**Hand-over from the visit to the regional schools authority**

The authority is tendering for a small four-wheel mecanum robot car for technology lessons. Pupils drive it with Bluetooth gamepads and add parts of their own. It wants 1,000 cars a year. The tender scores repair: a school technician must be able to change a wheel, a motor, the cells or the electronics with hand tools. Wheels, wiring and boards should stay in view, because they are what is being taught.

What they told me:

- Ready to drive, the car goes into a storage compartment of 190 x 155 x 100 mm. It weighs under 450 g.
- It carries 0.3 kg of pupils' parts at the front, on a bare area of at least 40 x 30 mm.
- Loaded, it runs straight ahead at 0.5 m/s or more, even near the end of a charge. It also moves sideways, turns on the spot, and climbs a ramp of 1 in 10.
- At least 10 mm stays clear under the body, for cables and mat edges.
- One charge lasts a 45-minute lesson with no servos fitted. The cells come out by hand and are charged outside the car.
- The schools own the controller modules: 27 x 37.5 mm, 5 V, two rows of eight pins at 2.54 mm pitch, rows 22.86 mm apart. They have a U.FL socket and no antenna.
- Eight small hobby servos must plug in, on three-pin 2.54 mm connectors.
- The schools' other control boards have the Uno hole pattern for M3 and must fit in the same place.
- If the gamepad drops out, drive power goes off within 0.5 s. Pupils will hold a wheel still; that must not harm motor or hand.
- Use is indoors and dry, at 5 to 35 °C. Expect knocks against chair legs.

## Design

## What one wheel has to carry and push

I budget 365 g for the car. With 300 g on board it weighs 0.665 x 9.81 = 6.5 N. The frame is rigid, so on an uneven floor one wheel can take all of its side's share: 3.3 N with the load on the centreline. That is the design load.

The 1 in 10 ramp needs 0.65 N, and rolling loss at an assumed 5% adds 0.33 N. Per wheel that is 0.98 / 4 x 0.024 m = 0.006 N m.

## Ground clearance settles wheels, motors and cells

The motors lie crosswise on the axle line, with the lower deck directly on them. The cells hang under that deck, where a hand can reach them.

| Choice | Taken | Weighed against it | Why it loses |
|---|---|---|---|
| Wheel | 48 mm; 13 mm clear under the cells | 38 mm | Everything drops 5 mm: 8 mm clear, 10 asked |
| | | 60 mm | Fits at 94 mm high and runs a quarter faster, but the ramp takes a quarter more torque, and 48 mm reaches 0.5 m/s on paper |
| Motor | N20 gearmotor, 24 mm over gearbox and can | TT gearmotor | Reaches some 53 mm from its axle; on a 110 mm wheelbase two of them fill the belly where the cells go |
| Cells | Two 14500 in series | Two 18650 | Some 4 mm thicker: about 9 mm clear |
| Motor mount | One channel across the car per axle | A clamp per motor on the deck | The floor contact wanders up to 6.5 mm from the wheel's middle and can push 1 N sideways, so (3.3 x 34.5 + 1 x 30) N mm on 25 mm³ of acrylic between screw holes is 5.8 MPa in use; a tenfold knock gives 58 MPa before any notch effect |

## Eight rollers that make a round wheel

Eight rollers stand at 45 degrees on a 19.3 mm radius. Each is a barrel, 9.4 mm thick in the middle and 21 mm long. Where one hands over to the next, the wheel's radius dips by less than 0.1 mm. Six of the same rollers would dip 0.4 mm and rattle.

A hard core turns on a 1.5 mm spring-wire pin, and a soft tread grips the floor. Even with the load on the middle of a 22 mm span, the pin sees 3.3 x 22 / 4 / 0.33 mm³ = 55 MPa.

The wheel has two hub halves. Front left and rear right are one hand, the other two its mirror image, so the top rollers form an X seen from above. That pattern gives sideways travel.

## From motor to floor

- **Motor and gearbox:** 0.04 N m at 0.4 A. The bridge chops at 0.25 A, which leaves 0.025 N m against the 0.006 needed.
- **Shaft:** the wheel's middle lies 23 mm beyond the gearbox, and the floor contact up to 6.5 mm further out. At the current limit the slanted rollers also push 1 N sideways at the floor. At the start of the flat, (3.3 x 28.5 + 1 x 24) N mm / 2.0 mm³ = 59 MPa.
- **Bearings:** the gearbox's own bushes carry the overhung wheel. Their wear has to be tested.
- **Coupling:** a set screw on the shaft's flat, then a 7 mm hexagon into the outer hub. One M2.5 screw holds the wheel.
- **Bracket:** one 1.6 mm channel wall alone gives 39 mm³, so (3.3 x 34.5 + 1 x 24) N mm makes 3.5 MPa.

## Two decks and a bare nose

The decks are 2.5 mm sheet, 25 mm apart on four brass standoffs, with an end plate cemented into both at each end. The board sits on the rear of the upper deck. The front narrows to a nose 36 mm wide and about 47 mm long, with spare holes for pupils' parts. The narrow nose also leaves the front bracket's screws open from above.

With 3 N between standoffs and end plate, the nose sees about 1 MPa.

## Pieces at 1,000 cars a year

| Piece | Per car | Material | Process and what it asks |
|---|---|---|---|
| Decks, end plates | 2 + 2 | Acrylic | Laser-cut from one sheet thickness; all annealed before cementing, or cut edges craze |
| Motor brackets | 2 | ABS | Moulded; slots open toward the deck, so no slides |
| Hub halves, two hands | 4 + 4 | ABS | Moulded; every pin seat is formed by a straight pull along the axle |
| Roller cores | 32 | PP | Moulded; bore drafted from the middle |
| Roller treads | 32 | TPE | Moulded over the core |
| Couplings | 4 | Brass C360 | Turned, hexagon milled, cross-drilled |
| Shield | 1 | FR4 | Two-layer board, 69 x 60 x 1.6 mm |

Bought: gearmotors, roller pins, cells and holder, standoffs, nylon spacers, terminals, antenna, screws and ties. Deck, motor, set and wheel screws carry a nylon locking patch, because liquid threadlocker cracks ABS and acrylic.

## Power, stopping and leads

The pack gives 7.4 V. Current passes a slide switch, a resettable 2.6 A fuse and a reverse guard. The converter draws at most 1.7 A and four jammed motors 0.8 A: 2.5 A in all, within the ratings of fuse, switch and cells at room temperature. Motor duty is held to 75%, which keeps a full 8.4 V pack at 6.3 V on 6 V motors.

A watchdog puts the bridges to sleep 0.2 s after the last gamepad report.

Eight motor leads loop from the terminals through a window in the upper deck, then through two holes in the lower one. Two battery leads loop behind the car. A cable tie under each lead hole takes a pull off the solder tags. No lead crosses a moving joint.

## Building it and repairing it

1. Screw two motors into each bracket, and each bracket under the lower deck.
2. Add the cell holder, standoffs, end plates and upper deck.
3. Screw on the shield, clamp the leads and tie them.
4. Close each pair of hub halves, offer in the rollers and press their pins home.
5. Fit couplings, wheels, cells, module and antenna.

A wheel leaves by one screw. For a motor, take off its axle's wheels and couplings, cut the tie and free the leads, undo four bracket screws with a 1.5 mm key, then the motor's own two screws. At the rear the key works between the decks.

## Check against the brief

| Target | Verdict |
|---|---|
| 190 x 155 x 100 mm | Met before bumpers: about 168 with the lead loop, 138.5, 88 |
| Under 450 g | Met on the estimate of 365 g, which leaves 85 g for bumpers and the new tray; weigh the first car |
| 0.3 kg on a bare 40 x 30 mm | Met in plan; the antenna hangs about 15 mm above the nose and must be bent aside for taller parts |
| 0.5 m/s | To be tested: 75% of 6.4 V is 4.8 V, so 300 x 4.8 / 6 = 240 rpm, some 225 under load; that is 0.57 m/s before losses in the bridge |
| Sideways, on the spot | To be tested; there is no suspension, so a wheel that lifts pulls the car off line |
| Ramp 1 in 10 | Met by calculation |
| 10 mm clear | Met with loose cells: 13 mm under them; to be worked out for the pack |
| 45 minutes | To be tested; the module takes 0.35 A x 5 V / 7.4 V / 0.9 = 0.26 A from the pack and four motors an assumed 0.08 A each, so 0.8 Ah / 0.58 A is about 80 minutes |
| Cells out by hand, charged outside the car | By hand: met with loose cells, which snap out from below. Charging: missed, as loose cells also fit AA chargers; the pack and its plug must come out by hand too |
| Controller module | Met for size, pin rows and 5 V; pin order, reset pin and the firmware's pulse to the watchdog must be confirmed on the schools' modules |
| Eight servos | Met for plugging in; they share 1.2 A, 0.15 A each, so moving all eight at once is to be tested, and larger ones need their own supply |
| Uno boards | Met for the hole pattern, with four 3.2 mm holes; room for the M3 nuts beside each board's connectors is to be checked |
| Power off in 0.5 s | Met: 0.2 s, with firmware that pulses the watchdog only on gamepad reports; run-out to be tested |
| Held wheel | Hand: met, 0.025 / 0.024 = 1 N at the rim. Motor: 0.25² x 15 ohm = 0.9 W; temperature to be tested |
| Hand-tool repair | Met for the four items named: wheel and motor as above, cells by hand; the module unplugs, and the shield lifts off once ten leads are unclamped and four M3 nuts undone |
| Parts in view | Met: no shell |
| Indoors, 5 to 35 °C | Missed at full draw: at 35 °C a resettable fuse holds about a tenth less, so the 2.6 A one holds 2.6 x 0.9 = 2.3 A against 2.5 A. It must give way to a 3 A one, which would hold 3 x 0.9 = 2.7 A. That one has to be tested warm; it can carry up to twice its rating before it trips, so faults up to 6 A must be checked on the 3 A switch and cells |
| Knocks | Missed; a hard one can bend the 3 mm shaft, as a tenfold knock makes 10 x 59 = 590 MPa, too much for unhardened steel. Bumpers at both ends and both sides have to be worked out and tested: they must meet the chair leg before the wheels and the battery leads do, within the 22 mm of length and 16 mm of width left, without cracking the decks, and still let a wheel come off |

The cemented end plates lock the decks together, so a cracked deck means a new frame. The cells are AA size at 3.7 V, and a label won't surely keep them out of other devices and AA chargers, where they can overheat. The two must be joined into one pack with a keyed plug; that takes a new tray and its own charger, and the clearance has to be worked out again.

The model below still has loose cells, the 2.6 A fuse and no bumpers. Pack, fuse and bumpers hold up its release.

design.py (build123d, millimetres) builds the pieces and their assembly, and ends with product, the parts list, where each made piece names the folder of its shop programs. Its other words: bodies: what moves as one, the first standing still; joins: how the copies of a body hold; joints: a tree, each at 0 in the pose drawn; rolls: how it runs on the floor; cables: drawn only; order: each copy with the way it comes from, and how far; show: about six seconds of the product at work; along: threaded on before the wire is fixed; in_place: wound, tied or threaded where it sits; carries: the load of its use; yearly: how many are made in a year; spec: the ratings, loads, sizes and flows of such a product; drives: what moves each axis; tools: tool points with their payload. Part 1 of 2:

FILE: design.py
"""Four-wheel mecanum car: two acrylic decks, four N20 gearmotors and a motor shield for an ESP32 camera module.

X is forward, Y to the left, Z up. The Bluetooth gamepad is an article of its own and no part of the car.
"""
import math

from build123d import *


ON_BASE = (Align.CENTER, Align.CENTER, Align.MIN)
HANGING = (Align.CENTER, Align.CENTER, Align.MAX)
SIDES = (-1, 1)
M3_CLEAR, M2_CLEAR, M1_6_CLEAR = 3.2, 2.4, 1.8
TAPPING_CLEAR = 2.4  # for 2.2 mm tapping screws
TAPPING_PILOT = 1.75
DRAFT, SEAT_DRAFT = 1, 0.6  # degrees; the smaller where a part seats

# ---------------------------------------------------------------- axles
WHEEL_R = 24
WHEEL_W = 24.5
AXLE_X = 55  # half the wheelbase
WHEEL_Y = 57  # half the track

# ---------------------------------------------------------------- N20 gearmotor
MOTOR_W, MOTOR_H = 12, 10
GEARBOX_L, CAN_L = 9, 15
SHAFT_D, SHAFT_FLAT, SHAFT_L = 3, 2.5, 10
MOTOR_BOSS_D, MOTOR_BOSS_H = 4, 0.8
MOTOR_THREADS = 9  # between the two M1.6 threads of the front plate
TAB_X, TAB_L = 4, 3  # solder tabs
MOTOR_Y = 34  # front of the gearbox

# ---------------------------------------------------------------- motor bracket: one channel for both motors of an axle
BRACKET_WALL, BRACKET_FLOOR = 1.6, 2
BRACKET_FRONT = 1.6  # lets the M1.6 x 3 screws enter the gearbox by 1.4; it takes 1.5
BRACKET_PLAY = 0.15  # on each side of the gearbox, so that the ears always seat on the deck
MOTOR_SCREW_HEAD_H = 1.3
EAR_X, EAR_Y, EAR_D, EAR_H = 10.5, 29, 7, 4.5  # screw ears: from the axle and from the car's middle
TRAP_AF, TRAP_DEEP = 3.95, 2.4  # an M2 nut, 4 across flats, is pressed into each ear
DOWEL_Y, DOWEL_D, DOWEL_PLAY, DOWEL_FOOT = 23, 2.5, 0.2, 2.2  # two moulded dowels square the axle within 0.25 degrees
VENT_Y, VENT_L, VENT_W = 16, 11, 6  # under each motor's can
LEAD_WAY_W, LEAD_WAY_DEEP = 6, 5  # notch for the four motor leads

# ---------------------------------------------------------------- frame
SHEET = 2.5
DECK_GAP = 25
LOWER_Z = WHEEL_R + MOTOR_H / 2  # underside of the lower deck
LOWER_TOP = LOWER_Z + SHEET
UPPER_Z = LOWER_TOP + DECK_GAP
UPPER_TOP = UPPER_Z + SHEET
DECK_END = 77.5  # half the length
NOSE_Y = 18  # half the width of the nose and the end plates
CORNER_R = 2.5
POST_X, POST_Y, POST_AF = 26, 28, 4.7  # brass standoffs
POSTS = [(i * POST_X, j * POST_Y) for i in SIDES for j in SIDES]

UPPER_Y, UPPER_FRONT = 39, 30.5  # wide part of the upper deck
UPPER_REAR_R, UPPER_ARCH_R = 12, 15
PORT_X, PORT_D = 14.5, 17
WINDOW_AT, WINDOW_L, WINDOW_W, WINDOW_R = (-10, -3.5), 17, 16, 3  # way down for the motor leads
LEAD_HOLE_AT, LEAD_HOLE_D = (-46, -30), 6  # way up for the battery leads
SPARE_HOLES = [(26, 15, 2.5), (43.5, 12, 2.5), (64, 12, M3_CLEAR)]  # x, y to each side, diameter

LOWER_Y = 27.5  # half the width of the lower deck's middle
LUG_R = 4.5
WAIST_Y, WAIST_FROM, WAIST_TO, SHOULDER_Y = 13, 39.5, 47, 21
PAD_Y = MOTOR_Y + BRACKET_FRONT  # motor pads
PAD_HALF, PAD_FROM = 14.5, 24
PAD_ROOT = 20.5
WIRE_HOLE_X, WIRE_HOLE_D = 30, 8

END_X = 74  # middle of each end plate
TENON_Y, TENON_W, TENON_PLAY = 12, 5, 0.2  # set in both decks with gap-filling acrylic cement
ARCH_R = 5

# ---------------------------------------------------------------- rollers
ROLLERS = 8
ROLLER_TILT = 45
ROLLER_R = 4.7
ROLLER_ORBIT = WHEEL_R - ROLLER_R
TREAD_L, TREAD_END_R = 21, 3.4  # an arc through these keeps the wheel round
CORE_L, CORE_D, CORE_END_D, CORE_BORE = 21.5, 3.9, 3.6, 1.7
CORE_MOUTH = CORE_BORE + 0.2  # drafted from the middle
CORE_COLLAR_D, CORE_COLLAR_L = 4.8, 2  # keys the tread
PIN_D, PIN_L, PIN_TIP = 1.5, 27.5, 13.2  # its tip, from the roller's middle, stops in the outer hub
KNURL_D, KNURL_L = 1.65, 3  # the pin's tail; 1.75 over the crests, drawn at its mean
EYE_D, EYE_SPLIT, SHUT_DRAFT = 1.57, 13, 3  # grips the knurl in the inner hub; where along the pin core and cavity meet
ROLLER_PLAY, PIN_PLAY = 0.25, 0.15

# ---------------------------------------------------------------- hub halves; z = 0 is the wheel's middle plane
HUB_WALL = 1.8
FACE_Z = WHEEL_W / 2
BACK_Z = FACE_Z - HUB_WALL
STEP = 360 / ROLLERS
LOBE = [(21, -7), (22.4, 7), (23.3, 23), (23.1, 30)]  # radius and angle from a roller's middle
NOTCH_AT, NOTCH_HALF, NOTCH_FROM, NOTCH_TO, NOTCH_DEPTH = 35, 14, 16.5, 23, 5
WEDGE_ROOT, WEDGE_KEEL, WEDGE_DROP = 10, 22.5, 7.5  # pin seats behind the notches
WEDGE_REACH, WEDGE_SPREAD = 33, 57
DISH_R, DISH_FLOOR_R, DISH_DEPTH = 15, 12.5, 5
FLOOR_Z = FACE_Z - DISH_DEPTH
UNDER_Z = FLOOR_Z - HUB_WALL
DRUM_R, DRUM_WAIST_R, DRUM_TOP_R, DRUM_BORE_R = 13.9, 14.1, 16.3, 12.6  # 0.7 clear of the treads
RING_D, RING_WALL, RING_H = 14.5, 1.2, 1.2
COLLAR_D, COLLAR_BORE = 7.5, 5
BOSS_ORBIT, BOSS_D = 9.3, 4.6
HEAD_WELL_D, HEAD_WELL = 4.6, 0.6  # seats of the hub screws
NAVE_D, NAVE_PLAY = 11, 0.3
SOCKET_Z, SEAT_Z, SEAT_HOLE = 2.9, 4.5, 2.8  # floor of the hexagon, seat of the centre screw
PEG_D, PEG_L, PEG_POST_D = 1.6, 2, 3
LEAD_IN = 0.3
PIN_TAPER = 0.07  # draft of the cored screw holes, on the radius

# ---------------------------------------------------------------- coupling
HEX_AF, HEX_PLAY = 7, 0.15  # the usual 7 mm wheel hexagon
COUPLING_GAP = BRACKET_FRONT + MOTOR_SCREW_HEAD_H + 0.5  # from the gearbox's front, clear of its screws
COUPLING_L = WHEEL_Y + SOCKET_Z - MOTOR_Y - COUPLING_GAP
COUPLING_D, COUPLING_COLLAR = 10, 10.5
COUPLING_BORE, COUPLING_BORE_L = 3.02, SHAFT_L - COUPLING_GAP  # slides on the 3 mm N20 shaft until its end meets the step
BORE_DRILL, BORE_DRILL_L = 2.8, COUPLING_BORE_L + 1
SET_SCREW_D, SET_SCREW_L, SET_SCREW_Z = 3, 4, 3.5
WHEEL_SCREW_D, WHEEL_THREAD_L = 2.5, 6
TAP_DRILL, TAP_DRILL_L = 2.05, 7.5
COUPLING_CHAMFER = 0.5

# ---------------------------------------------------------------- cells and their holder (AA size)
CELL_D, CELL_L, CELL_X = 14.3, 52, 7.7  # protected 14500: as thick as an IEC R6 (AA), 14.5 at most, and up to 53.5 long
HOLDER_L, HOLDER_W, HOLDER_H, HOLDER_R = 58, 32, 14.5, 5.5
HOLDER_FLOOR, HOLDER_END = 1.6, 1.3
BED_D = 14.6  # for the largest R6 cell
CLIP_L, THROAT, CLIP_FLARE, RIB_H = 20, 13.5, 15, 13  # each cell snaps in between a side clip and the middle rib, 0.4 under each
RIB_DROP = 3  # beyond the clips the rib ends so far short of the cells' axes
CELL_Z = HOLDER_FLOOR + BED_D / 2
CONTACT_T, CONTACT_D, EYELET_D, EYELET_SHANK, EYELET_BORE = 0.4, 9, 4.4, 2.6, 2
EYELET_X, EYELET_Z, PETALS, PETAL_GAP = 6.5, 7.8, 6, 0.6  # the eyelets are clinched outside in a star
SPRING_WIRE, SPRING_R, SPRING_STEP, SPRING_TURNS = 0.6, 4, 0.7, 2  # each turn lies inside the last
TAG_BACK, TAG_Z = 5, 3  # solder tags, behind and above the eyelets
CSK_HEAD_D, CSK_SUNK, CSK_CLEAR = 5.6, 0.3, 3.4  # ISO 7046 M3 head

# ---------------------------------------------------------------- shield; places count from its middle
SHIELD_L, SHIELD_W, SHIELD_T, SHIELD_R = 69, 60, 1.6, 1.5
SHIELD_X = -41.5
SPACER_L, SPACER_AF, SPACER_THREAD_L, STUD_L = 12, 5.5, 9, 6
SHIELD_Z = UPPER_TOP + SPACER_L
SHIELD_TOP = SHIELD_Z + SHIELD_T
SHIELD_HOLES = [(-22.8, -24.1), (-21.5, 24.1), (29.3, -19), (29.3, 8.9)]  # Arduino Uno pattern
SPACERS = [(SHIELD_X + x, y) for x, y in SHIELD_HOLES]
PITCH, HEADER_PIN, HEADER_OUT, TAIL = 2.54, 0.64, 6, 3
SOCKET_H, CONTACT_W, CONTACT_H = 8.5, 1.2, 7.3
GRIP = 0.04  # by which housings and contacts close on their pins
POWER_BLOCK = dict(poles=2, pitch=5, front=4, back=3.6, high=10, cage=3.8, screw=2.5)
MOTOR_BLOCK = dict(poles=4, pitch=3.5, front=3.4, back=3, high=8.6, cage=2.7, screw=1.6)
BLOCK_PIN_D, BLOCK_SILL = 1, 1.2
KEY_Y, KEY_W, KEY_OUT, KEY_H = 2.2, 1.2, 0.6, 5.5  # dovetail on the power terminal's side
SWITCH_L, SWITCH_W, SWITCH_H, SWITCH_PITCH, SWITCH_TRAVEL = 12.7, 6.7, 6.5, 4.7, 4
LEVER_L, LEVER_W, LEVER_H = 3.6, 3, 4.5
TRIMMER_L, TRIMMER_W, TRIMMER_H = 9.5, 4.8, 10
TRIMMER_SCREW_AT, TRIMMER_SCREW_D, TRIMMER_LEAD_D, TRIMMER_SEAT = (3.4, 1.1), 2.2, 0.5, 2
MODULE_L, MODULE_W, MODULE_T, MODULE_ROWS, MODULE_PINS = 37.5, 27, 1.2, 22.86, 8
MODULE_AT, MODULE_REAR = (-20, 6), -14  # middle of its pin rows; its rear edge from there
MODULE_Z = SHIELD_TOP + SOCKET_H + PITCH
RADIO_FROM, RADIO_L, RADIO_W, RADIO_T, RADIO_CAN_H = 3.2, 19.2, 18, 0.8, 2.4
COAX_AT, COAX_POST_D, COAX_POST_H = (19.5, -6), 2, 1.2  # U.FL socket
LAMP_AT, LAMP_L, LAMP_W, LAMP_H = (-11.5, -1), 2, 1.25, 0.8  # the module's own red lamp, size 0805
SERVOS = 8
# Through-hole parts: x, y, turn, pins, pitch, hole. Their pins lie along x before the turn.
THROUGH = {
    "power": (-30.4, -22.5, -90, POWER_BLOCK["poles"], POWER_BLOCK["pitch"], 1.3),
    "right motors": (25, -26.2, 0, MOTOR_BLOCK["poles"], MOTOR_BLOCK["pitch"], 1.2),
    "left motors": (26, 26.2, 180, MOTOR_BLOCK["poles"], MOTOR_BLOCK["pitch"], 1.2),
    "switch": (-4, -23.5, 0, 3, SWITCH_PITCH, 1.6),
    "trimmer": (21, -12, 0, 3, PITCH, 0.8),
    "module near": (MODULE_AT[0], MODULE_AT[1] - MODULE_ROWS / 2, 0, MODULE_PINS, PITCH, 1),
    "module far": (MODULE_AT[0], MODULE_AT[1] + MODULE_ROWS / 2, 0, MODULE_PINS, PITCH, 1),
    "audio": (14.2, 20.3, 90, 7, PITCH, 1),
    "servo signal": (-1.5, 22.4, 0, SERVOS, PITCH, 1),
    "servo plus": (-1.5, 22.4 + PITCH, 0, SERVOS, PITCH, 1),
    "servo minus": (-1.5, 22.4 + 2 * PITCH, 0, SERVOS, PITCH, 1),
    "jumper": (-29, 27.5, 0, 2, PITCH, 1),
    "display": (21, -7, 0, 4, PITCH, 1),
}

# ---------------------------------------------------------------- antenna; places count from its plug
COAX_D, SLEEVE_D, SLEEVE_NECK_D, WHIP_D = 1.13, 4.6, 2.8, 0.7
COAX_STRAIGHT, COAX_RUN, COAX_DROP = 4, 44, 8
SLEEVE_L, SLEEVE_NECK, SLEEVE_DROOP, WHIP_L = 33.5, 6, 7, 19
PLUG_D, PLUG_H = 2.8, 2.2

# ---------------------------------------------------------------- leads
MOTOR_LEAD_D, BATTERY_LEAD_D = 1.2, 1.6
# A cable tie under each of three deck holes takes a pull on the leads off their solder tags
TIE_BUNDLE, TIE_W, TIE_T = 3.3, 2.5, 1
TIE_HEAD_L, TIE_HEAD_W, TIE_HEAD_H = 5, 4.7, 3.6
TIE_DROP = 2.5  # from the deck to the strap's middle


def polar(radius, angle):
    return radius * math.cos(math.radians(angle)), radius * math.sin(math.radians(angle))


def row(count, pitch):
    return [((k - (count - 1) / 2) * pitch, 0) for k in range(count)]


def pins_of(name):
    """Where the pins of a through-hole part meet the shield."""
    x, y, turn, count, pitch, _ = THROUGH[name]
    return [(x + polar(along, turn)[0], y + polar(along, turn)[1]) for along, _ in row(count, pitch)]


def corners(sketch, *places):
    """The sketch's corners at these places, in all four quadrants."""
    return [v for v in sketch.vertices() if any(math.dist((abs(v.X), abs(v.Y)), (abs(x), y)) < 0.01 for x, y in places)]


# ================================================================ frame
TENONS = [(i * END_X, j * TENON_Y) for i in SIDES for j in SIDES]
EARS = [(i * EAR_X, j * EAR_Y) for i in SIDES for j in SIDES]  # on a bracket, whose +x points at the car's near end
DOWELS = [(EAR_X, j * DOWEL_Y) for j in SIDES]
BRACKET_HOLES = [(end * (AXLE_X + x), y) for end in (1, -1) for x, y in EARS]
DOWEL_HOLES = [(end * (AXLE_X + x), y) for end in (1, -1) for x, y in DOWELS]


def make_upper_deck():
    with BuildPart() as deck:
        with BuildSketch() as outline:
            half = [(-DECK_END, UPPER_Y), (UPPER_FRONT, UPPER_Y), (UPPER_FRONT, NOSE_Y), (DECK_END, NOSE_Y)]
            Polygon(*[(x, -y) for x, y in half], *half[::-1], align=None)
            fillet(corners(outline, half[0]), UPPER_REAR_R)
            fillet(corners(outline, half[2]), UPPER_ARCH_R)
            fillet(corners(outline, half[1], half[3]), CORNER_R)
            with Locations(WINDOW_AT):
                RectangleRounded(WINDOW_L, WINDOW_W, WINDOW_R, mode=Mode.SUBTRACT)
            with Locations(*TENONS):
                Rectangle(SHEET + TENON_PLAY, TENON_W + TENON_PLAY, mode=Mode.SUBTRACT)
        extrude(amount=SHEET)
        with Locations(*POSTS, *SPACERS):
            Hole(M3_CLEAR / 2)
        with Locations((PORT_X, 0)):
            Hole(PORT_D / 2)
        with Locations(LEAD_HOLE_AT):
            Hole(LEAD_HOLE_D / 2)
        for x, y, d in SPARE_HOLES:
            with Locations((x, y), (x, -y)):
                Hole(d / 2)
    return deck.part


def make_lower_deck():
    lug, pad_in, pad_out = POST_X + LUG_R, AXLE_X - PAD_HALF, AXLE_X + PAD_HALF
    waist = [(lug, SHOULDER_Y), (WAIST_FROM, WAIST_Y), (WAIST_TO, WAIST_Y)]
    pad = [(WAIST_TO, PAD_FROM - 2), (pad_in, PAD_FROM + 1), (pad_in, PAD_Y), (pad_out, PAD_Y), (pad_out, PAD_ROOT)]
    with BuildPart() as deck:
        with BuildSketch() as outline:
            Polygon((0, 0), (DECK_END, 0), (DECK_END, NOSE_Y), *pad[::-1], *waist[::-1], (lug, POST_Y), (POST_X, POST_Y),
                    (POST_X, LOWER_Y), (0, LOWER_Y), align=None)
            with Locations((POST_X, POST_Y)):
                Circle(LUG_R)
            mirror(about=Plane.YZ)
            mirror(about=Plane.XZ)
            fillet(corners(outline, *waist, *pad, (DECK_END, NOSE_Y)), CORNER_R)
            with Locations(*TENONS):
                Rectangle(SHEET + TENON_PLAY, TENON_W + TENON_PLAY, mode=Mode.SUBTRACT)
        extrude(amount=SHEET)
        with Locations(*POSTS):
            Hole(M3_CLEAR / 2)
        with Locations((CELL_X, 0), (-CELL_X, 0)):
            Hole(CSK_CLEAR / 2)
        with Locations((WIRE_HOLE_X, 0), (-WIRE_HOLE_X, 0)):
            Hole(WIRE_HOLE_D / 2)
        with Locations(*BRACKET_HOLES):
            Hole(M2_CLEAR / 2)
        with Locations(*DOWEL_HOLES):
            Hole((DOWEL_D + DOWEL_PLAY) / 2)
    return deck.part


def make_end_plate():
    """Drawn flat: x across the car, y up from the lower deck."""
    with BuildPart() as plate:
        with BuildSketch():
            with Locations((0, DECK_GAP / 2)):
                Rectangle(2 * NOSE_Y, DECK_GAP)
                with Locations((TENON_Y, 0), (-TENON_Y, 0)):
                    Rectangle(TENON_W, DECK_GAP + 2 * SHEET)
            Circle(ARCH_R, mode=Mode.SUBTRACT)
        extrude(amount=SHEET)
    return plate.part


LEAN = math.tan(math.radians(DRAFT))


def bracket_body():
    """The bracket's outside, with its nut traps. z = 0 lies on the deck, y runs along the axle."""
    high, front = MOTOR_H + BRACKET_PLAY + BRACKET_FLOOR, BRACKET_FRONT + LEAN * MOTOR_H / 2
    with BuildPart() as body:
        with BuildSketch():
            RectangleRounded(MOTOR_W + 2 * (BRACKET_PLAY + BRACKET_WALL + LEAN * high), 2 * (MOTOR_Y + front), 1)
        extrude(amount=high, taper=DRAFT)
        with BuildSketch():
            with Locations((0, EAR_Y), (0, -EAR_Y)):
                SlotCenterToCenter(2 * EAR_X, EAR_D)
        extrude(amount=EAR_H, taper=DRAFT)
        with BuildSketch():  # a foot for each dowel
            with Locations(*[(0, k * (DOWEL_Y + EAR_Y) / 2) for k in SIDES]):
                RectangleRounded(EAR_X + DOWEL_FOOT, EAR_Y - DOWEL_Y + 2 * DOWEL_FOOT, DOWEL_FOOT, align=(Align.MIN, Align.CENTER))
        extrude(amount=BRACKET_FLOOR)
        with BuildSketch(Plane.XY.offset(EAR_H)):
            with Locations(*EARS):
                RegularPolygon(TRAP_AF / 2, 6, major_radius=False, rotation=30)
        extrude(amount=-TRAP_DEEP, mode=Mode.SUBTRACT)
        with Locations(*[(x, y, EAR_H) for x, y in EARS]):
            Cone(TRAP_AF / 2 - LEAD_IN, TRAP_AF / 2 + 1.5 * LEAD_IN, 2.5 * LEAD_IN, align=HANGING, mode=Mode.SUBTRACT)
    return body.part


def bracket_windows():
    """Slots for each gearbox's boss and two screws, and the notch for the leads. They open toward the deck, and their sides lean so that the mould shuts round them."""
    with BuildPart() as windows:
        with BuildSketch(Plane.XZ):
            for x, d in [(0, MOTOR_BOSS_D + 0.3), *[(x, M1_6_CLEAR) for x, _ in row(2, MOTOR_THREADS)]]:
                with BuildLine():
                    arch = CenterArc((x, MOTOR_H / 2), d / 2, SHUT_DRAFT, 180 - 2 * SHUT_DRAFT)
                    spread = (arch @ 0).Y * math.tan(math.radians(SHUT_DRAFT))
                    Polyline(arch @ 1, ((arch @ 1).X - spread, 0), ((arch @ 0).X + spread, 0), arch @ 0)
                make_face()
        extrude(amount=MOTOR_Y + 2 * BRACKET_FRONT, both=True)
        with BuildSketch(Plane.YZ) as notch:
            Trapezoid(LEAD_WAY_W, LEAD_WAY_DEEP, 90 - SHUT_DRAFT, align=(Align.CENTER, Align.MIN))
            fillet(notch.vertices().group_by(Axis.Y)[-1], BRACKET_WALL)
        extrude(amount=-MOTOR_W)
    return windows.part


def make_motor_bracket():
    """An N20 is screwed to each end wall, and the floor backs it up. The channel carries the wheels' overhang across the car, so the acrylic does not."""
    deep, mouth = MOTOR_H + BRACKET_PLAY, MOTOR_H * math.tan(math.radians(SEAT_DRAFT))
    with BuildPart() as bracket:
        add(bracket_body())
        with BuildSketch():  # channel for the motors
            Rectangle(MOTOR_W + 2 * (BRACKET_PLAY + mouth), 2 * (MOTOR_Y + mouth))
        extrude(amount=deep, taper=SEAT_DRAFT, mode=Mode.SUBTRACT)
        add(bracket_windows(), mode=Mode.SUBTRACT)
        with BuildSketch(Plane.XY.offset(deep)):
            with Locations((0, VENT_Y), (0, -VENT_Y)):
                SlotOverall(VENT_L, VENT_W, rotation=90)
        extrude(amount=BRACKET_FLOOR, mode=Mode.SUBTRACT)
        with Locations(*EARS):
            Hole(M2_CLEAR / 2)
        with Locations(*DOWELS):
            Cylinder(DOWEL_D / 2, SHEET, align=HANGING)
        chamfer(bracket.edges().group_by(Axis.Z)[0], LEAD_IN)
    return bracket.part


# ================================================================ wheels
def make_roller_core():
    with BuildPart() as core:
        with BuildSketch(Plane.XZ):
            Polygon((CORE_BORE / 2, 0), (CORE_COLLAR_D / 2, 0), (CORE_COLLAR_D / 2 - 0.1, CORE_COLLAR_L / 2), (CORE_D / 2, CORE_COLLAR_L / 2),
                    (CORE_END_D / 2, CORE_L / 2), (CORE_MOUTH / 2 + LEAD_IN, CORE_L / 2), (CORE_MOUTH / 2, CORE_L / 2 - LEAD_IN), align=None)
            mirror(about=Plane.XZ)
        revolve(axis=Axis.Z)
    return core.part


def barrel():
    with BuildPart() as body:
        with BuildSketch(Plane.XZ):
            with BuildLine():
                flank = ThreePointArc((TREAD_END_R, -TREAD_L / 2), (ROLLER_R, 0), (TREAD_END_R, TREAD_L / 2))
                Polyline(flank @ 1, (0, TREAD_L / 2), (0, -TREAD_L / 2), flank @ 0)
            make_face()
        revolve(axis=Axis.Z)
        fillet(body.edges().filter_by(GeomType.CIRCLE).filter_by(Plane.XY), 0.5)
    return body.part


def make_roller_tread():
    with BuildPart() as tread:
        add(barrel())
        add(make_roller_core(), mode=Mode.SUBTRACT)
        Hole(CORE_END_D / 2 - 0.2)
    return tread.part


SEAT = CORE_L / 2 + ROLLER_PLAY  # from a roller's middle to the seat that takes its thrust
PIN_PLANE = Plane((ROLLER_ORBIT, 0, 0), x_dir=(1, 0, 0), z_dir=(0, *polar(1, ROLLER_TILT)))  # z along a pin, y away from the hub's face


def seat_y(z):
    """The seat stands square to its pin."""
    return SEAT * math.sqrt(2) - z


def seat_wedge():
    with BuildPart() as wedge:
        keel = BACK_Z - WEDGE_DROP
        ConvexPolyhedron([(WEDGE_ROOT, seat_y(BACK_Z), BACK_Z), (WEDGE_REACH, seat_y(BACK_Z), BACK_Z),
                          (*polar(WEDGE_REACH, WEDGE_SPREAD), BACK_Z), (WEDGE_KEEL, seat_y(keel), keel)])
    return wedge.part


def face_notch():
    tip = Vector(*polar(NOTCH_FROM, NOTCH_AT), FACE_Z)
    mouth = [Vector(*polar(NOTCH_TO, NOTCH_AT + k * NOTCH_HALF), FACE_Z - (0 if k else NOTCH_DEPTH)) for k in (-1, 0, 1)]
    with BuildPart() as notch:
        ConvexPolyhedron([tip, *[tip + (corner - tip) * 1.4 for corner in mouth]])
    return notch.part


def pin_pocket():
    """Takes a pin's tip in the outer hub, behind a funnel. It opens along the axle, so the mould draws."""
    half = (PIN_D + PIN_PLAY) / 2
    y, z = polar(PIN_TIP, ROLLER_TILT)
    dy, dz = polar(half, ROLLER_TILT + 90)
    with BuildPart() as pocket:
        with BuildSketch(Plane.YZ.offset(ROLLER_ORBIT)):
            Polygon((y - dy, 4), (y - dy, z - dz), (y + dy, z + dz), (y + dy - 3, z + dz - 3), align=None)
        extrude(amount=half, both=True)
        with BuildSketch(PIN_PLANE.offset(SEAT - LEAD_IN)):
            Rectangle(2 * half + 3 * LEAD_IN, 2 * half + 3 * LEAD_IN)
        extrude(amount=3 * LEAD_IN, taper=35)
    return pocket.part


def eye_half(way):
    """Two troughs meet in a closed eye through the inner hub, so it needs no slide: the core's (way 1) runs in from the seat, the cavity's (way -1) out to the rim."""
    with BuildPart() as trough:
        with BuildSketch(PIN_PLANE.offset(SEAT - 1)):
            Circle(EYE_D / 2)
            with Locations((0, way * EYE_D)):
                Rectangle(EYE_D, 2 * EYE_D)
        extrude(amount=PIN_L / 3)
        shut = Plane((PIN_PLANE.location * Pos(0, 0, EYE_SPLIT)).position, z_dir=(0, *polar(-way, SHUT_DRAFT)))
        split(bisect_by=shut)
    return trough.part


def lobed_outline():
    with BuildSketch() as outline:
        with BuildLine():
            for k in range(ROLLERS):
                a, b, c, d = [polar(r, angle + k * STEP) for r, angle in LOBE]
                ThreePointArc(a, b, c)
                ThreePointArc(c, d, polar(LOBE[0][0], LOBE[0][1] + (k + 1) * STEP))
        make_face()
    return outline.sketch


def hub_shell():
    """What both halves of a right-hand wheel share: notched face, roller seats, dish and drum."""
    outline = lobed_outline()
    sections = [Pos(0, 0, 2) * outline, Pos(0, 0, FACE_Z) * scale(outline, 0.99, about=(0, 0, 0))]
    wedge, notch = seat_wedge(), face_notch()
    with BuildPart() as shell:
        with Locations((0, 0, BACK_Z)):
            Cylinder(WEDGE_REACH + 2, HUB_WALL, align=ON_BASE)
        with PolarLocations(0, ROLLERS):
            add(wedge)
        loft(sections, ruled=True, mode=Mode.INTERSECT)
        with BuildSketch(Plane.XZ):  # drum
            Polygon((DRUM_BORE_R, 0), (DRUM_R, 0), (DRUM_WAIST_R, UNDER_Z), (DRUM_TOP_R, BACK_Z), (0, BACK_Z), (0, UNDER_Z),
                    (DRUM_BORE_R - 0.1, UNDER_Z), align=None)
        revolve(axis=Axis.Z)
        with Locations((0, 0, FLOOR_Z)):  # dish
            Cone(DISH_FLOOR_R, DISH_R, DISH_DEPTH, align=ON_BASE, mode=Mode.SUBTRACT)
        with PolarLocations(0, ROLLERS):
            add(notch, mode=Mode.SUBTRACT)
    return shell.part


def make_outer_hub_rh():
    shell, pocket = hub_shell(), pin_pocket()
    with BuildPart() as hub:
        add(shell)
        with PolarLocations(0, ROLLERS):
            add(pocket, mode=Mode.SUBTRACT)
        with BuildSketch(Plane.XY.offset(UNDER_Z)):  # screw and peg bosses
            with PolarLocations(BOSS_ORBIT, ROLLERS):
                Circle(BOSS_D / 2)
        extrude(amount=-UNDER_Z, taper=DRAFT)
        with BuildSketch(Plane.XZ):  # nave, the pilot of the inner half
            Polygon((0, -FLOOR_Z), (NAVE_D / 2 - LEAD_IN, -FLOOR_Z), (NAVE_D / 2, LEAD_IN - FLOOR_Z), (NAVE_D / 2 + 0.15, UNDER_Z), (0, UNDER_Z), align=None)
        revolve(axis=Axis.Z)
        with BuildSketch(Plane.XY.offset(FLOOR_Z)):
            Circle(RING_D / 2)
            Circle(RING_D / 2 - RING_WALL, mode=Mode.SUBTRACT)
            Circle(COLLAR_D / 2)
        extrude(amount=RING_H)
        with BuildSketch(Plane.XY.offset(SOCKET_Z)):  # socket for the 7 mm hexagon
            RegularPolygon((HEX_AF + HEX_PLAY) / 2, 6, major_radius=False)
        extrude(amount=-SOCKET_Z - FLOOR_Z, taper=-SEAT_DRAFT, mode=Mode.SUBTRACT)
        with Locations((0, 0, -FLOOR_Z)):
            Cone(HEX_AF / 2 + 0.85, HEX_AF / 2, 0.85, align=ON_BASE, mode=Mode.SUBTRACT)
        with Locations((0, 0, SEAT_Z)):  # well for the centre screw
            Cone(COLLAR_BORE / 2, COLLAR_BORE / 2 + 0.1, FLOOR_Z + RING_H - SEAT_Z, align=ON_BASE, mode=Mode.SUBTRACT)
        Hole(SEAT_HOLE / 2)
        with PolarLocations(BOSS_ORBIT, ROLLERS):
            Cone(TAPPING_PILOT / 2 + PIN_TAPER, TAPPING_PILOT / 2, FLOOR_Z - 1, align=ON_BASE, mode=Mode.SUBTRACT)
            Hole(TAPPING_PILOT / 2)
    return hub.part


def make_inner_hub_rh():
    shell, troughs = hub_shell(), [eye_half(way) for way in SIDES]
    screws, pegs = PolarLocations(BOSS_ORBIT, 4), PolarLocations(BOSS_ORBIT, 2, STEP)
    with BuildPart() as hub:
        add(shell)
        for trough in troughs:
            with PolarLocations(0, ROLLERS):
                add(trough, mode=Mode.SUBTRACT)
        with BuildSketch(Plane.XY.offset(UNDER_Z)):
            with screws:
                Circle(BOSS_D / 2)
            with pegs:
                Circle(PEG_POST_D / 2)
        extrude(amount=-UNDER_Z, taper=DRAFT)
        with pegs:
            Cylinder(PEG_D / 2, PEG_L, align=HANGING)
        chamfer(hub.edges().group_by(Axis.Z)[0], LEAD_IN)
        with screws:
            Cone(TAPPING_CLEAR / 2 + PIN_TAPER, TAPPING_CLEAR / 2, FLOOR_Z - 1, align=ON_BASE, mode=Mode.SUBTRACT)
            Hole(TAPPING_CLEAR / 2)
            with Locations((0, 0, FLOOR_Z - HEAD_WELL)):
                Cylinder(HEAD_WELL_D / 2, HEAD_WELL, align=ON_BASE, mode=Mode.SUBTRACT)
        Hole((NAVE_D + NAVE_PLAY) / 2)
    return hub.part


def other_hand(part):
    with BuildPart() as twin:
        add(part.mirror(Plane.XZ))
    return twin.part


def make_outer_hub_lh():
    return other_hand(make_outer_hub_rh())


def make_inner_hub_lh():
    return other_hand(make_inner_hub_rh())


def make_coupling():
    """z = 0 faces the gearbox; the set screw comes from +y."""
    with BuildPart() as coupling:
        Cylinder(COUPLING_D / 2, COUPLING_COLLAR, align=ON_BASE)
        chamfer(coupling.edges().filter_by(GeomType.CIRCLE), COUPLING_CHAMFER)
        with BuildSketch(Plane.XY.offset(COUPLING_COLLAR)):
            RegularPolygon(HEX_AF / 2, 6, major_radius=False)
        extrude(amount=COUPLING_L - COUPLING_COLLAR)
        with BuildSketch(Plane.XZ):  # lead-ins on the hexagon's corners and in the bore
            Polygon((HEX_AF / 2 - 0.2, COUPLING_L), (HEX_AF / 2 + 0.8, COUPLING_L - 1), (HEX_AF / 2 + 0.8, COUPLING_L), align=None)
            Polygon((0, 0), (SHAFT_D / 2 + LEAD_IN, 0), (0, SHAFT_D / 2 + LEAD_IN), align=None)
        revolve(axis=Axis.Z, mode=Mode.SUBTRACT)
        Cylinder(COUPLING_BORE / 2, COUPLING_BORE_L, align=ON_BASE, mode=Mode.SUBTRACT)
        Cylinder(BORE_DRILL / 2, BORE_DRILL_L, align=ON_BASE, mode=Mode.SUBTRACT)
        with Locations((0, 0, COUPLING_L)):
            Hole(WHEEL_SCREW_D / 2, WHEEL_THREAD_L)
            CounterSinkHole(TAP_DRILL / 2, WHEEL_SCREW_D / 2 + 0.1, TAP_DRILL_L, 90)
        with Locations(Location((0, 0, SET_SCREW_Z), (-90, 0, 0))):
            Cylinder(SET_SCREW_D / 2, COUPLING_D, align=ON_BASE, mode=Mode.SUBTRACT)
    return coupling.part


# ================================================================ shield
def make_shield():
    with BuildPart() as board:
        with BuildSketch():
            RectangleRounded(SHIELD_L, SHIELD_W, SHIELD_R)
            with Locations(*SHIELD_HOLES):
                Circle(M3_CLEAR / 2, mode=Mode.SUBTRACT)
            for name, part in THROUGH.items():
                with Locations(*pins_of(name)):
                    Circle(part[-1] / 2, mode=Mode.SUBTRACT)
        extrude(amount=SHIELD_T)
    return board.part


# ================================================================ bought: drive and cells
def make_gearmotor():
    end = -GEARBOX_L - CAN_L
    with BuildPart() as motor:
        Box(MOTOR_W, MOTOR_H, 1.5, align=HANGING)  # front plate
        with Locations((0, 0, 1 - GEARBOX_L)):
            Box(MOTOR_W, MOTOR_H, 1, align=HANGING)  # rear plate
        with Locations(*[(k * (MOTOR_W / 2 - 1.1), k * (1.1 - MOTOR_H / 2), -0.5) for k in SIDES]):
            Cylinder(1, GEARBOX_L - 1, align=HANGING)  # posts between the plates
        with Locations((-1.8, -1.8, 0.8 - GEARBOX_L), (2.6, 1.8, 0.8 - GEARBOX_L)):
            Cylinder(2.5, 3.2, align=ON_BASE)  # middle gears
        Cylinder(MOTOR_BOSS_D / 2, MOTOR_BOSS_H, align=ON_BASE)
        Cylinder(SHAFT_D / 2 + 0.03, 4, mode=Mode.SUBTRACT)
        with Locations(*row(2, MOTOR_THREADS)):
            Cylinder(0.8, 4, mode=Mode.SUBTRACT)
        with BuildSketch(Plane.XY.offset(-GEARBOX_L)):
            Circle(MOTOR_W / 2)
            Rectangle(MOTOR_W + 1, MOTOR_H, mode=Mode.INTERSECT)
        extrude(amount=-CAN_L)
        with Locations((0, 0, end)):
            Cylinder(2.5, 1, align=HANGING)  # rear bearing
            with Locations(*row(2, 2 * TAB_X)):
                Box(0.4, 1.8, TAB_L, align=HANGING)
    return motor.part


def make_gearmotor_shaft():
    with BuildPart() as shaft:
        with Locations((0, 0, -4.5)):
            Cylinder(SHAFT_D / 2, SHAFT_L + 4.5, align=ON_BASE)
        with Locations((0, SHAFT_FLAT - SHAFT_D / 2, MOTOR_BOSS_H + 0.2)):
            Box(SHAFT_D, SHAFT_D, SHAFT_L, align=(Align.CENTER, Align.MIN, Align.MIN), mode=Mode.SUBTRACT)
        with BuildSketch(Plane.XY.offset(-4.5)):  # last gear
            Circle(3.3)
            with PolarLocations(3.5, 22):
                Rectangle(0.9, 0.5)
        extrude(amount=2.8)
    return shaft.part


HOLDER_IN = HOLDER_L / 2 - HOLDER_END  # inside of each end wall
TAGS = [(k * EYELET_X + TAG_BACK, TAG_Z) for k in SIDES]  # the holder hangs upside down, so its +x is the car's rear
EYELETS = {(i, j): Location((i * EYELET_X, j * HOLDER_IN, EYELET_Z), (90 * j, 0, 0)) for i in SIDES for j in SIDES}  # z points at the cell
CELL_PLUS = HOLDER_IN - 2 * CONTACT_T  # each cell's button


def make_cell_holder():
    """z = 0 lies on the deck; the cells lie along y."""
    tag, throat_z = make_holder_tag(), CELL_Z + math.sqrt(BED_D ** 2 - THROAT ** 2) / 2
    mouth = THROAT / 2 + (RIB_H - throat_z) * math.tan(math.radians(CLIP_FLARE))
    with BuildPart() as tray:
        with BuildSketch(Plane.XZ) as end:
            Rectangle(HOLDER_W, HOLDER_H, align=(Align.CENTER, Align.MIN))
            fillet(end.vertices().group_by(Axis.Y)[-1], HOLDER_R)
        extrude(amount=HOLDER_L / 2, both=True)
        with BuildSketch(Plane.XZ):  # beds; beside each throat a side clip and the rib's head close over the cell
            with Locations((CELL_X, CELL_Z), (-CELL_X, CELL_Z)):
                Circle(BED_D / 2)
            with Locations((CELL_X, throat_z), (-CELL_X, throat_z)):
                Polygon((-THROAT / 2, 0), (THROAT / 2, 0), (mouth, RIB_H - throat_z), (-mouth, RIB_H - throat_z), align=None)
            with Locations((0, RIB_H)):
                Rectangle(HOLDER_W, HOLDER_H, align=(Align.CENTER, Align.MIN))
        extrude(amount=HOLDER_IN, both=True, mode=Mode.SUBTRACT)
        with Locations(*[(0, k * (HOLDER_IN + CLIP_L / 2) / 2, CELL_Z) for k in SIDES]):  # beyond the clips the walls are low, so the clips can spring
            Box(HOLDER_W, HOLDER_IN - CLIP_L / 2, HOLDER_H, align=ON_BASE, mode=Mode.SUBTRACT)
            with Locations((0, 0, -RIB_DROP)):
                Box(2 * CELL_X, HOLDER_IN - CLIP_L / 2, HOLDER_H, align=ON_BASE, mode=Mode.SUBTRACT)
        with Locations((CELL_X, 0, HOLDER_FLOOR), (-CELL_X, 0, HOLDER_FLOOR)):
            CounterSinkHole(M3_CLEAR / 2, CSK_HEAD_D / 2 + CSK_SUNK, counter_sink_angle=90)
        with BuildSketch(Plane.XZ):
            with Locations((EYELET_X, EYELET_Z), (-EYELET_X, EYELET_Z)):
                Circle(EYELET_SHANK / 2)
        extrude(amount=HOLDER_L, both=True, mode=Mode.SUBTRACT)
        with Locations(*[EYELETS[k, -1] for k in SIDES]):
            add(tag, mode=Mode.SUBTRACT)
    return tray.part


def make_holder_eyelet():
    """Rivets a contact plate to the holder's end wall."""
    with BuildPart() as eyelet:
        with Locations((0, 0, CONTACT_T)):
            Cylinder(EYELET_D / 2, CONTACT_T, align=ON_BASE)
            Cylinder(EYELET_SHANK / 2, HOLDER_END + CONTACT_T, align=HANGING)
        with Locations((0, 0, -HOLDER_END)):
            Cylinder(EYELET_D / 2, CONTACT_T, align=HANGING)
            with PolarLocations(EYELET_D / 2, PETALS):
                Box(EYELET_D - EYELET_SHANK - 0.2, PETAL_GAP, CONTACT_T, align=HANGING, mode=Mode.SUBTRACT)
        Hole(EYELET_BORE / 2)
    return eyelet.part


def make_holder_tag():
    """From a contact plate along the wall and out through it"""
    tip = (TAG_BACK, EYELET_Z - TAG_Z)
    with BuildPart() as tag:
        with BuildSketch():
            SlotCenterPoint((tip[0] / 2, tip[1] / 2), tip, 2)
            Circle(CONTACT_D / 2, mode=Mode.SUBTRACT)
        extrude(amount=CONTACT_T)
        with Locations(tip):
            Box(1.6, CONTACT_T, HOLDER_END + 1, align=HANGING)
    return tag.part


def make_holder_link():
    """A contact plate whose tongue puts the cells in series"""
    with BuildPart() as link:
        with BuildSketch():
            Circle(CONTACT_D / 2)
            Rectangle(2 * EYELET_X, 2, align=(Align.MAX, Align.CENTER))
            with Locations((-2 * EYELET_X, 0)):
                Circle(CONTACT_D / 2, mode=Mode.SUBTRACT)
        extrude(amount=CONTACT_T)
        Hole(EYELET_SHANK / 2)
    return link.part


def make_holder_plate():
    with BuildPart() as plate:
        Cylinder(CONTACT_D / 2, CONTACT_T, align=ON_BASE)
        Hole(EYELET_SHANK / 2)
    return plate.part


def make_holder_spring():
    """Conical, on a plate of its own; its turns nest flat, so the tray also takes cells up to 53.5 long"""
    fitted = 2 * CELL_PLUS + CONTACT_T - CELL_L  # squeezed from a free length of 7
    rise = (fitted - 0.4) / SPRING_TURNS  # of each turn
    coil = Helix(pitch=math.hypot(rise, SPRING_STEP), height=SPRING_TURNS * rise, radius=SPRING_R,
                 cone_angle=-math.degrees(math.atan(SPRING_STEP / rise)), center=(0, 0, CONTACT_T + 0.13))
    plate = make_holder_plate()
    with BuildPart() as spring:
        with BuildSketch(Plane(coil @ 0, z_dir=coil % 0)):
            Circle(SPRING_WIRE / 2)
        sweep(path=coil, is_frenet=True)
        add(plate)
    return spring.part


def make_cell():
    with BuildPart() as cell:
        Cylinder(CELL_D / 2, CELL_L - 1.2, align=ON_BASE)
        chamfer(cell.edges().filter_by(GeomType.CIRCLE), 0.4)
        Cylinder(2.5, CELL_L, align=ON_BASE)
    return cell.part


# ================================================================ bought: on the shield
def block_housing(poles, pitch, front, back, high, cage, screw):
    """Screw terminal; the wires enter from -y."""
    knee = 0.64 * high
    with BuildPart() as housing:
        with BuildSketch(Plane.YZ):
            Polygon((-front, 0), (back, 0), (back, knee), (cage / 2 + 0.5, high), (-cage / 2 - 0.5, high), (-front, knee), align=None)
        extrude(amount=poles * pitch / 2, both=True)
        with Locations(*row(poles, pitch)):
            with Locations((0, -front, BLOCK_SILL)):
                Box(cage, front + cage / 2 + 0.3, knee - BLOCK_SILL, align=(Align.CENTER, Align.MIN, Align.MIN), mode=Mode.SUBTRACT)
            with Locations((0, 0, knee)):
                Cylinder(cage / 2 - 0.05, high, align=ON_BASE, mode=Mode.SUBTRACT)
            Cylinder(BLOCK_PIN_D / 2, 4, mode=Mode.SUBTRACT)
    return housing.part


def block_clamp(high, cage, screw, **_):
    """One pole of a screw terminal."""
    knee = 0.64 * high
    with BuildPart() as clamp:
        with Locations((0, 0, BLOCK_SILL)):
            Box(cage, cage + 0.6, knee - BLOCK_SILL, align=ON_BASE)
        with Locations((0, 0, BLOCK_SILL + 0.6)):  # the wire's way
            Box(cage - 0.9, 2 * cage, knee - BLOCK_SILL - 1.6, align=ON_BASE, mode=Mode.SUBTRACT)
        with Locations((0, 0, knee)):  # clamping screw
            Cylinder(screw / 2, 1.6, align=HANGING)
            Cylinder(cage / 2 - 0.15, 1.8, align=ON_BASE)
        with Locations((0, 0, knee + 1.8)):
            Box(cage, 0.5, 1.4, mode=Mode.SUBTRACT)
        with Locations((0, 0, -TAIL)):
            Cylinder(BLOCK_PIN_D / 2, TAIL + BLOCK_SILL, align=ON_BASE)
    return clamp.part


def make_power_terminal():
    housing, side = block_housing(**POWER_BLOCK), POWER_BLOCK["poles"] * POWER_BLOCK["pitch"] / 2
    with BuildPart() as terminal:
        add(housing)
        with BuildSketch():
            with Locations(Location((side + KEY_OUT, KEY_Y), 90)):
                Trapezoid(KEY_W, KEY_OUT, 70, align=(Align.CENTER, Align.MIN))
        extrude(amount=KEY_H)
    return terminal.part


def make_power_clamp():
    return block_clamp(**POWER_BLOCK)


def make_motor_terminal():
    return block_housing(**MOTOR_BLOCK)


def make_motor_clamp():
    return block_clamp(**MOTOR_BLOCK)


def make_switch():
    with BuildPart() as body:
        Box(SWITCH_L - 0.4, SWITCH_W - 0.4, SWITCH_H, align=ON_BASE)
        with Locations((0, 0, SWITCH_H)):
            Box(SWITCH_L, SWITCH_W, SWITCH_H - 0.8, align=HANGING)  # steel frame
            Box(LEVER_L + SWITCH_TRAVEL, LEVER_W + 0.2, 1.5, align=HANGING, mode=Mode.SUBTRACT)
        with Locations((0, 0, SWITCH_H - 0.5)):  # guide for the lever's foot
            Box(LEVER_L + SWITCH_TRAVEL, LEVER_W + 1.8, 1, align=HANGING, mode=Mode.SUBTRACT)
        with Locations(*[(x, k * SWITCH_W / 2, SWITCH_H / 2 - 0.5) for x, _ in row(3, 3.8) for k in SIDES]):
            Box(2.2, 0.8, 1.8, mode=Mode.SUBTRACT)  # windows in the frame
        with Locations(*row(3, SWITCH_PITCH)):
            Box(1.2, 0.6, TAIL, align=HANGING)
    return body.part


def make_switch_lever():
    """Drawn at the rear end of its travel: on."""
    with BuildPart() as lever:
        with Locations((-SWITCH_TRAVEL / 2, 0, SWITCH_H - 1.45)):
            Box(LEVER_L, LEVER_W, LEVER_H + 1.45, align=ON_BASE)
            Box(LEVER_L, LEVER_W + 1.6, 0.9, align=ON_BASE)
    return lever.part


def make_trimmer():
    with BuildPart() as body:
        Box(TRIMMER_L, TRIMMER_W, TRIMMER_H, align=ON_BASE)
        fillet(body.edges().filter_by(Axis.Z), 0.3)
        with Locations(*row(3, PITCH)):
            Cylinder((TRIMMER_LEAD_D - GRIP) / 2, TRIMMER_SEAT, align=ON_BASE, mode=Mode.SUBTRACT)
        with Locations((*TRIMMER_SCREW_AT, TRIMMER_H)):
            Hole((TRIMMER_SCREW_D / 2 - GRIP) / 2, TRIMMER_SEAT)
    return body.part


def make_trimmer_screw():
    with BuildPart() as screw:
        Cylinder(TRIMMER_SCREW_D / 2, 1.5, align=ON_BASE)
        Cylinder(TRIMMER_SCREW_D / 4, TRIMMER_SEAT, align=HANGING)
        with Locations((0, 0, 1.5)):
            Box(3, 0.5, 1.5, mode=Mode.SUBTRACT)
    return screw.part


def make_trimmer_lead():
    with BuildPart() as pin:
        Cylinder(TRIMMER_LEAD_D / 2, TRIMMER_SEAT, align=ON_BASE)
        Cylinder(TRIMMER_LEAD_D / 2, TAIL, align=HANGING)
    return pin.part


def socket_strip(count):
    with BuildPart() as strip:
        Box(count * PITCH, PITCH, SOCKET_H, align=ON_BASE)
        with Locations(*row(count, PITCH)):
            Box(CONTACT_W - GRIP, CONTACT_W - GRIP, CONTACT_H, align=ON_BASE, mode=Mode.SUBTRACT)
            Box(0.8, 0.8, SOCKET_H, align=ON_BASE, mode=Mode.SUBTRACT)
            with Locations((0, 0, SOCKET_H)):
                Cone(0.3, 0.9, 0.6, align=HANGING, mode=Mode.SUBTRACT)
    return strip.part


def make_socket_contact():
    with BuildPart() as contact:
        Box(CONTACT_W, CONTACT_W, CONTACT_H, align=ON_BASE)
        Box(HEADER_PIN, HEADER_PIN, TAIL, align=HANGING)
        with Locations((0, 0, CONTACT_H)):
            Box(HEADER_PIN - GRIP, HEADER_PIN - GRIP, HEADER_OUT, align=HANGING, mode=Mode.SUBTRACT)
    return contact.part


def make_header_pin():
    with BuildPart() as pin:
        Box(HEADER_PIN, HEADER_PIN, PITCH + HEADER_OUT, align=ON_BASE)
        Box(HEADER_PIN, HEADER_PIN, TAIL, align=HANGING)
    return pin.part


def header_bar(count):
    with BuildPart() as bar:
        with BuildSketch() as cells:
            with Locations(*row(count, PITCH)):
                side = PITCH / 2
                Polygon(*[(i * a, i * b) for i in SIDES for a, b in ((side, 0.4 - side), (side, side - 0.4), (side - 0.4, side), (0.4 - side, side))], align=None)
                Rectangle(HEADER_PIN - GRIP, HEADER_PIN - GRIP, mode=Mode.SUBTRACT)
        extrude(cells.sketch, amount=PITCH)
    return bar.part


def make_jumper_cap():
    with BuildPart() as cap:
        Box(2 * PITCH, PITCH - 0.1, HEADER_OUT + 0.3, align=ON_BASE)
        with Locations(*row(2, PITCH)):
            Box(HEADER_PIN - GRIP, HEADER_PIN - GRIP, HEADER_OUT + 0.3, align=ON_BASE, mode=Mode.SUBTRACT)
    return cap.part


MODULE_PIN_PLACES = [(x, k * MODULE_ROWS / 2) for k in SIDES for x, _ in row(MODULE_PINS, PITCH)]
RADIO_TOP = MODULE_T + RADIO_T

def make_controller():
    """The module's board with its black parts; x = y = 0 lies between its pin rows."""
    with BuildPart() as module:
        with BuildSketch():
            with Locations((MODULE_REAR + MODULE_L / 2, 0)):
                RectangleRounded(MODULE_L, MODULE_W, 1.5)
        extrude(amount=MODULE_T)
        with Locations((0, MODULE_ROWS / 2), (0, -MODULE_ROWS / 2)):
            Box(MODULE_PINS * PITCH, PITCH, PITCH, align=HANGING)  # header bars
        with Locations((RADIO_FROM + RADIO_L / 2, 0, MODULE_T)):
            Box(RADIO_L, RADIO_W, RADIO_T, align=ON_BASE)
        with Locations((-7.5, 0.5, MODULE_T)):
            Box(3.5, 6.5, 1.6, align=ON_BASE)  # regulator
        with Locations((-4, -6.5, MODULE_T)):
            Box(4, 5, 1.5, align=ON_BASE)  # memory
        with Locations((-2.5, 7, MODULE_T)):
            Box(5, 3.2, 2.2, align=ON_BASE)  # capacitor
        with Locations((14, 0)):
            Box(5, 16, 2, align=HANGING)  # camera connector
        with Locations(*MODULE_PIN_PLACES):
            Box(HEADER_PIN - GRIP, HEADER_PIN - GRIP, 4 * PITCH, mode=Mode.SUBTRACT)
    return module.part


def make_controller_metal():
    """Radio can, antenna socket, reset button, card slot and solder joints."""
    with BuildPart() as metal:
        with BuildSketch(Plane.XY.offset(RADIO_TOP)):
            with Locations((RADIO_FROM + RADIO_L / 2, 0)):
                RectangleRounded(RADIO_L - 1.6, RADIO_W - 2.2, 0.5)
            with Locations((COAX_AT[0] + 1, COAX_AT[1] - 1)):
                Rectangle(7, 7, mode=Mode.SUBTRACT)
        extrude(amount=RADIO_CAN_H)
        with Locations((*COAX_AT, RADIO_TOP)):
            Cylinder(COAX_POST_D / 2, COAX_POST_H, align=ON_BASE)
        with Locations(*[(RADIO_FROM + RADIO_L / 2 + x, k * (RADIO_W / 2 + 0.4), MODULE_T) for x, _ in row(12, 1.5) for k in SIDES]):
            Box(0.8, 0.8, RADIO_T, align=ON_BASE)
        with Locations((-9, 7.5, MODULE_T)):
            Box(4, 3, 1.5, align=ON_BASE)
            Cylinder(0.8, 2.2, align=ON_BASE)
        with Locations((MODULE_REAR + 8, 0)):
            Box(15, 14.5, 1.8, align=HANGING)
    return metal.part


def make_controller_lamp():
    with BuildPart() as lamp:
        Box(LAMP_L, LAMP_W, LAMP_H, align=ON_BASE)
        chamfer(lamp.edges().group_by(Axis.Z)[-1], LAMP_H / 4)
    return lamp.part


def make_controller_pin():
    """With its cone of solder."""
    with BuildPart() as pin:
        Box(HEADER_PIN, HEADER_PIN, PITCH + HEADER_OUT, align=HANGING)
        Box(HEADER_PIN, HEADER_PIN, TAIL, align=ON_BASE)
        with Locations((0, 0, MODULE_T)):
            Cone(0.9, 0.5, 1, align=ON_BASE)
    return pin.part


LEAD_Z = PLUG_H - 0.7
SLEEVE_PLACE = Location((COAX_RUN, 0, LEAD_Z - COAX_DROP), (0, 90 + SLEEVE_DROOP, 0))


def make_antenna_plug():
    with BuildPart() as plug:
        Cylinder(PLUG_D / 2, PLUG_H, align=ON_BASE)
        with Locations((COAX_STRAIGHT / 2, 0, LEAD_Z)):
            Box(COAX_STRAIGHT, 1.6, 1.4)
        Cylinder((COAX_POST_D - GRIP) / 2, COAX_POST_H, align=ON_BASE, mode=Mode.SUBTRACT)
    return plug.part


def make_antenna():
    """Stiff coaxial lead and sleeve."""
    thick, thin = SLEEVE_D / 2, SLEEVE_NECK_D / 2
    with BuildPart() as antenna:
        with BuildLine():
            lead = Spline((COAX_STRAIGHT, 0, LEAD_Z), (COAX_STRAIGHT + 8, 0, LEAD_Z - 0.9), SLEEVE_PLACE.position,
                          tangents=[(1, 0, 0), SLEEVE_PLACE.z_axis.direction])
        with BuildSketch(Plane(lead @ 0, z_dir=lead % 0)):
            Circle(COAX_D / 2)
        sweep(path=lead)
        with BuildSketch(Plane(SLEEVE_PLACE * Plane.XZ.location)):
            Polygon((0, -0.5), (thin, -0.5), (thin, SLEEVE_NECK - 2), (thick, SLEEVE_NECK), (thick, SLEEVE_L - SLEEVE_NECK - 2),
                    (thin, SLEEVE_L - SLEEVE_NECK), (thin, SLEEVE_L), (0, SLEEVE_L), align=None)
        revolve(axis=SLEEVE_PLACE.z_axis)
    return antenna.part


def make_antenna_whip():
    with BuildPart() as whip:
        with BuildLine():
            core = Spline((SLEEVE_PLACE * Pos(0, 0, SLEEVE_L)).position, (SLEEVE_PLACE * Pos(-2, 0, SLEEVE_L + WHIP_L)).position,
                          tangents=[SLEEVE_PLACE.z_axis.direction, (1, 0, 0)])
        with BuildSketch(Plane(core @ 0, z_dir=core % 0)):
            Circle(WHIP_D / 2)
        sweep(path=core)
    return whip.part


# ================================================================ bought: fasteners
def hexagon(af, length):
    with BuildPart() as bar:
        Cylinder(0.59 * af, length, align=ON_BASE)
        chamfer(bar.edges().filter_by(GeomType.CIRCLE), 0.08 * af)
        with BuildSketch():
            RegularPolygon(af / 2, 6, major_radius=False)
        extrude(amount=length, mode=Mode.INTERSECT)
    return bar.part


def make_standoff():
    body = hexagon(POST_AF, DECK_GAP)
    with BuildPart() as standoff:
        add(body)
        with Locations((0, 0, 0), (0, 0, DECK_GAP)):
            Cylinder(1.5, 16, mode=Mode.SUBTRACT)
    return standoff.part


def make_spacer():
    body = hexagon(SPACER_AF, SPACER_L)
    with BuildPart() as spacer:
        add(body)
        Cylinder(1.5, SPACER_L + STUD_L, align=ON_BASE)
        Cylinder(1.5, SPACER_THREAD_L, align=ON_BASE, mode=Mode.SUBTRACT)
    return spacer.part


def make_nut():
    body = hexagon(5.5, 2.4)
    with BuildPart() as nut:
        add(body)
        Hole(1.5)
    return nut.part


def make_lock_nut():
    """ISO 10511 M2"""
    body = hexagon(4, 1.6)
    with BuildPart() as nut:
        add(body)
        with Locations((0, 0, 1.6)):
            Cone(1.9, 1.6, 0.6, align=ON_BASE)
        Hole(1)
    return nut.part


def make_cable_tie():
    """Drawn closed round a bundle that runs along y."""
    r = TIE_BUNDLE / 2
    with BuildPart() as tie:
        with Locations((-r - TIE_T / 2, 0, -r - TIE_HEAD_H / 2)):
            Box(TIE_HEAD_L, TIE_HEAD_W, TIE_HEAD_H)
            fillet(tie.edges().filter_by(Axis.Z), TIE_HEAD_L / 5)
            fillet(tie.faces().sort_by(Axis.Z)[0].edges(), TIE_T / 3)
            Box(2 * TIE_T, TIE_W + 0.6, TIE_HEAD_H, mode=Mode.SUBTRACT)  # slot for the tail
            Box(TIE_T, TIE_W, TIE_HEAD_H)  # tail, cut flush
        with BuildSketch(Plane.XZ):
            for reach, mode in ((r + TIE_T, Mode.ADD), (r, Mode.SUBTRACT)):
                Circle(reach, mode=mode)
                Rectangle(reach, reach, align=(Align.MAX, Align.MAX), mode=mode)
        extrude(amount=TIE_W / 2, both=True)
    return tie.part


def pan_screw(d, length, head_d, head_h, point=0.0):
    with BuildPart() as screw:
        Cylinder(head_d / 2, head_h, align=ON_BASE)
        fillet(screw.edges().group_by(Axis.Z)[-1], 0.55 * head_h)
        Cylinder(d / 2, length - point, align=HANGING)
        if point:
            with Locations((0, 0, -length)):
                Cone(0.2, d / 2, point, align=ON_BASE)
        with BuildSketch(Plane.XY.offset(head_h)):  # cross recess
            Rectangle(0.52 * head_d, 0.12 * head_d)
            Rectangle(0.12 * head_d, 0.52 * head_d)
        extrude(amount=-0.6 * head_h, mode=Mode.SUBTRACT)
    return screw.part


def socket_screw(d, length, key, head_d=0.0, head_h=0.0):
    with BuildPart() as screw:
        Cylinder(d / 2, length, align=HANGING)
        chamfer(screw.edges().group_by(Axis.Z)[0], 0.12 * d)
        if head_h:
            Cylinder(head_d / 2, head_h, align=ON_BASE)
        with BuildSketch(Plane.XY.offset(head_h)):
            RegularPolygon(key / 2, 6, major_radius=False)
        extrude(amount=-0.45 * d, mode=Mode.SUBTRACT)
    return screw.part


def make_holder_screw():
    shank = socket_screw(3, 10, 2)
    with BuildPart() as screw:
        Cone(1.5, CSK_HEAD_D / 2, CSK_HEAD_D / 2 - 1.5, align=HANGING)
        Cylinder(1.5, 2, align=HANGING, mode=Mode.SUBTRACT)
        add(shank)
    return screw.part


def make_roller_pin():
    """z = 0 is its tip."""
    with BuildPart() as pin:
        Cylinder(PIN_D / 2, PIN_L, align=HANGING)
        chamfer(pin.edges().group_by(Axis.Z)[-1], LEAD_IN)
        with Locations((0, 0, -PIN_L)):
            Cylinder(KNURL_D / 2, KNURL_L, align=ON_BASE)
    return pin.part


# ================================================================ places
# Each wheel: end (1 front), side (1 left), and the angle at which it stands. The top rollers form an X seen from above.
WHEELS = {"front left": (1, 1, 35), "rear right": (-1, -1, 24), "front right": (1, -1, 15), "rear left": (-1, 1, 10)}


def axle(end, side, y):
    """On an axle: z points outward, y up."""
    return Location(Plane((end * AXLE_X, side * y, WHEEL_R), x_dir=(-side, 0, 0), z_dir=(0, side, 0)))


MOTORS = [axle(end, side, MOTOR_Y) for end, side, _ in WHEELS.values()]
SHAFTS = [axle(end, side, MOTOR_Y) * Rot(0, 0, turn) for end, side, turn in WHEELS.values()]
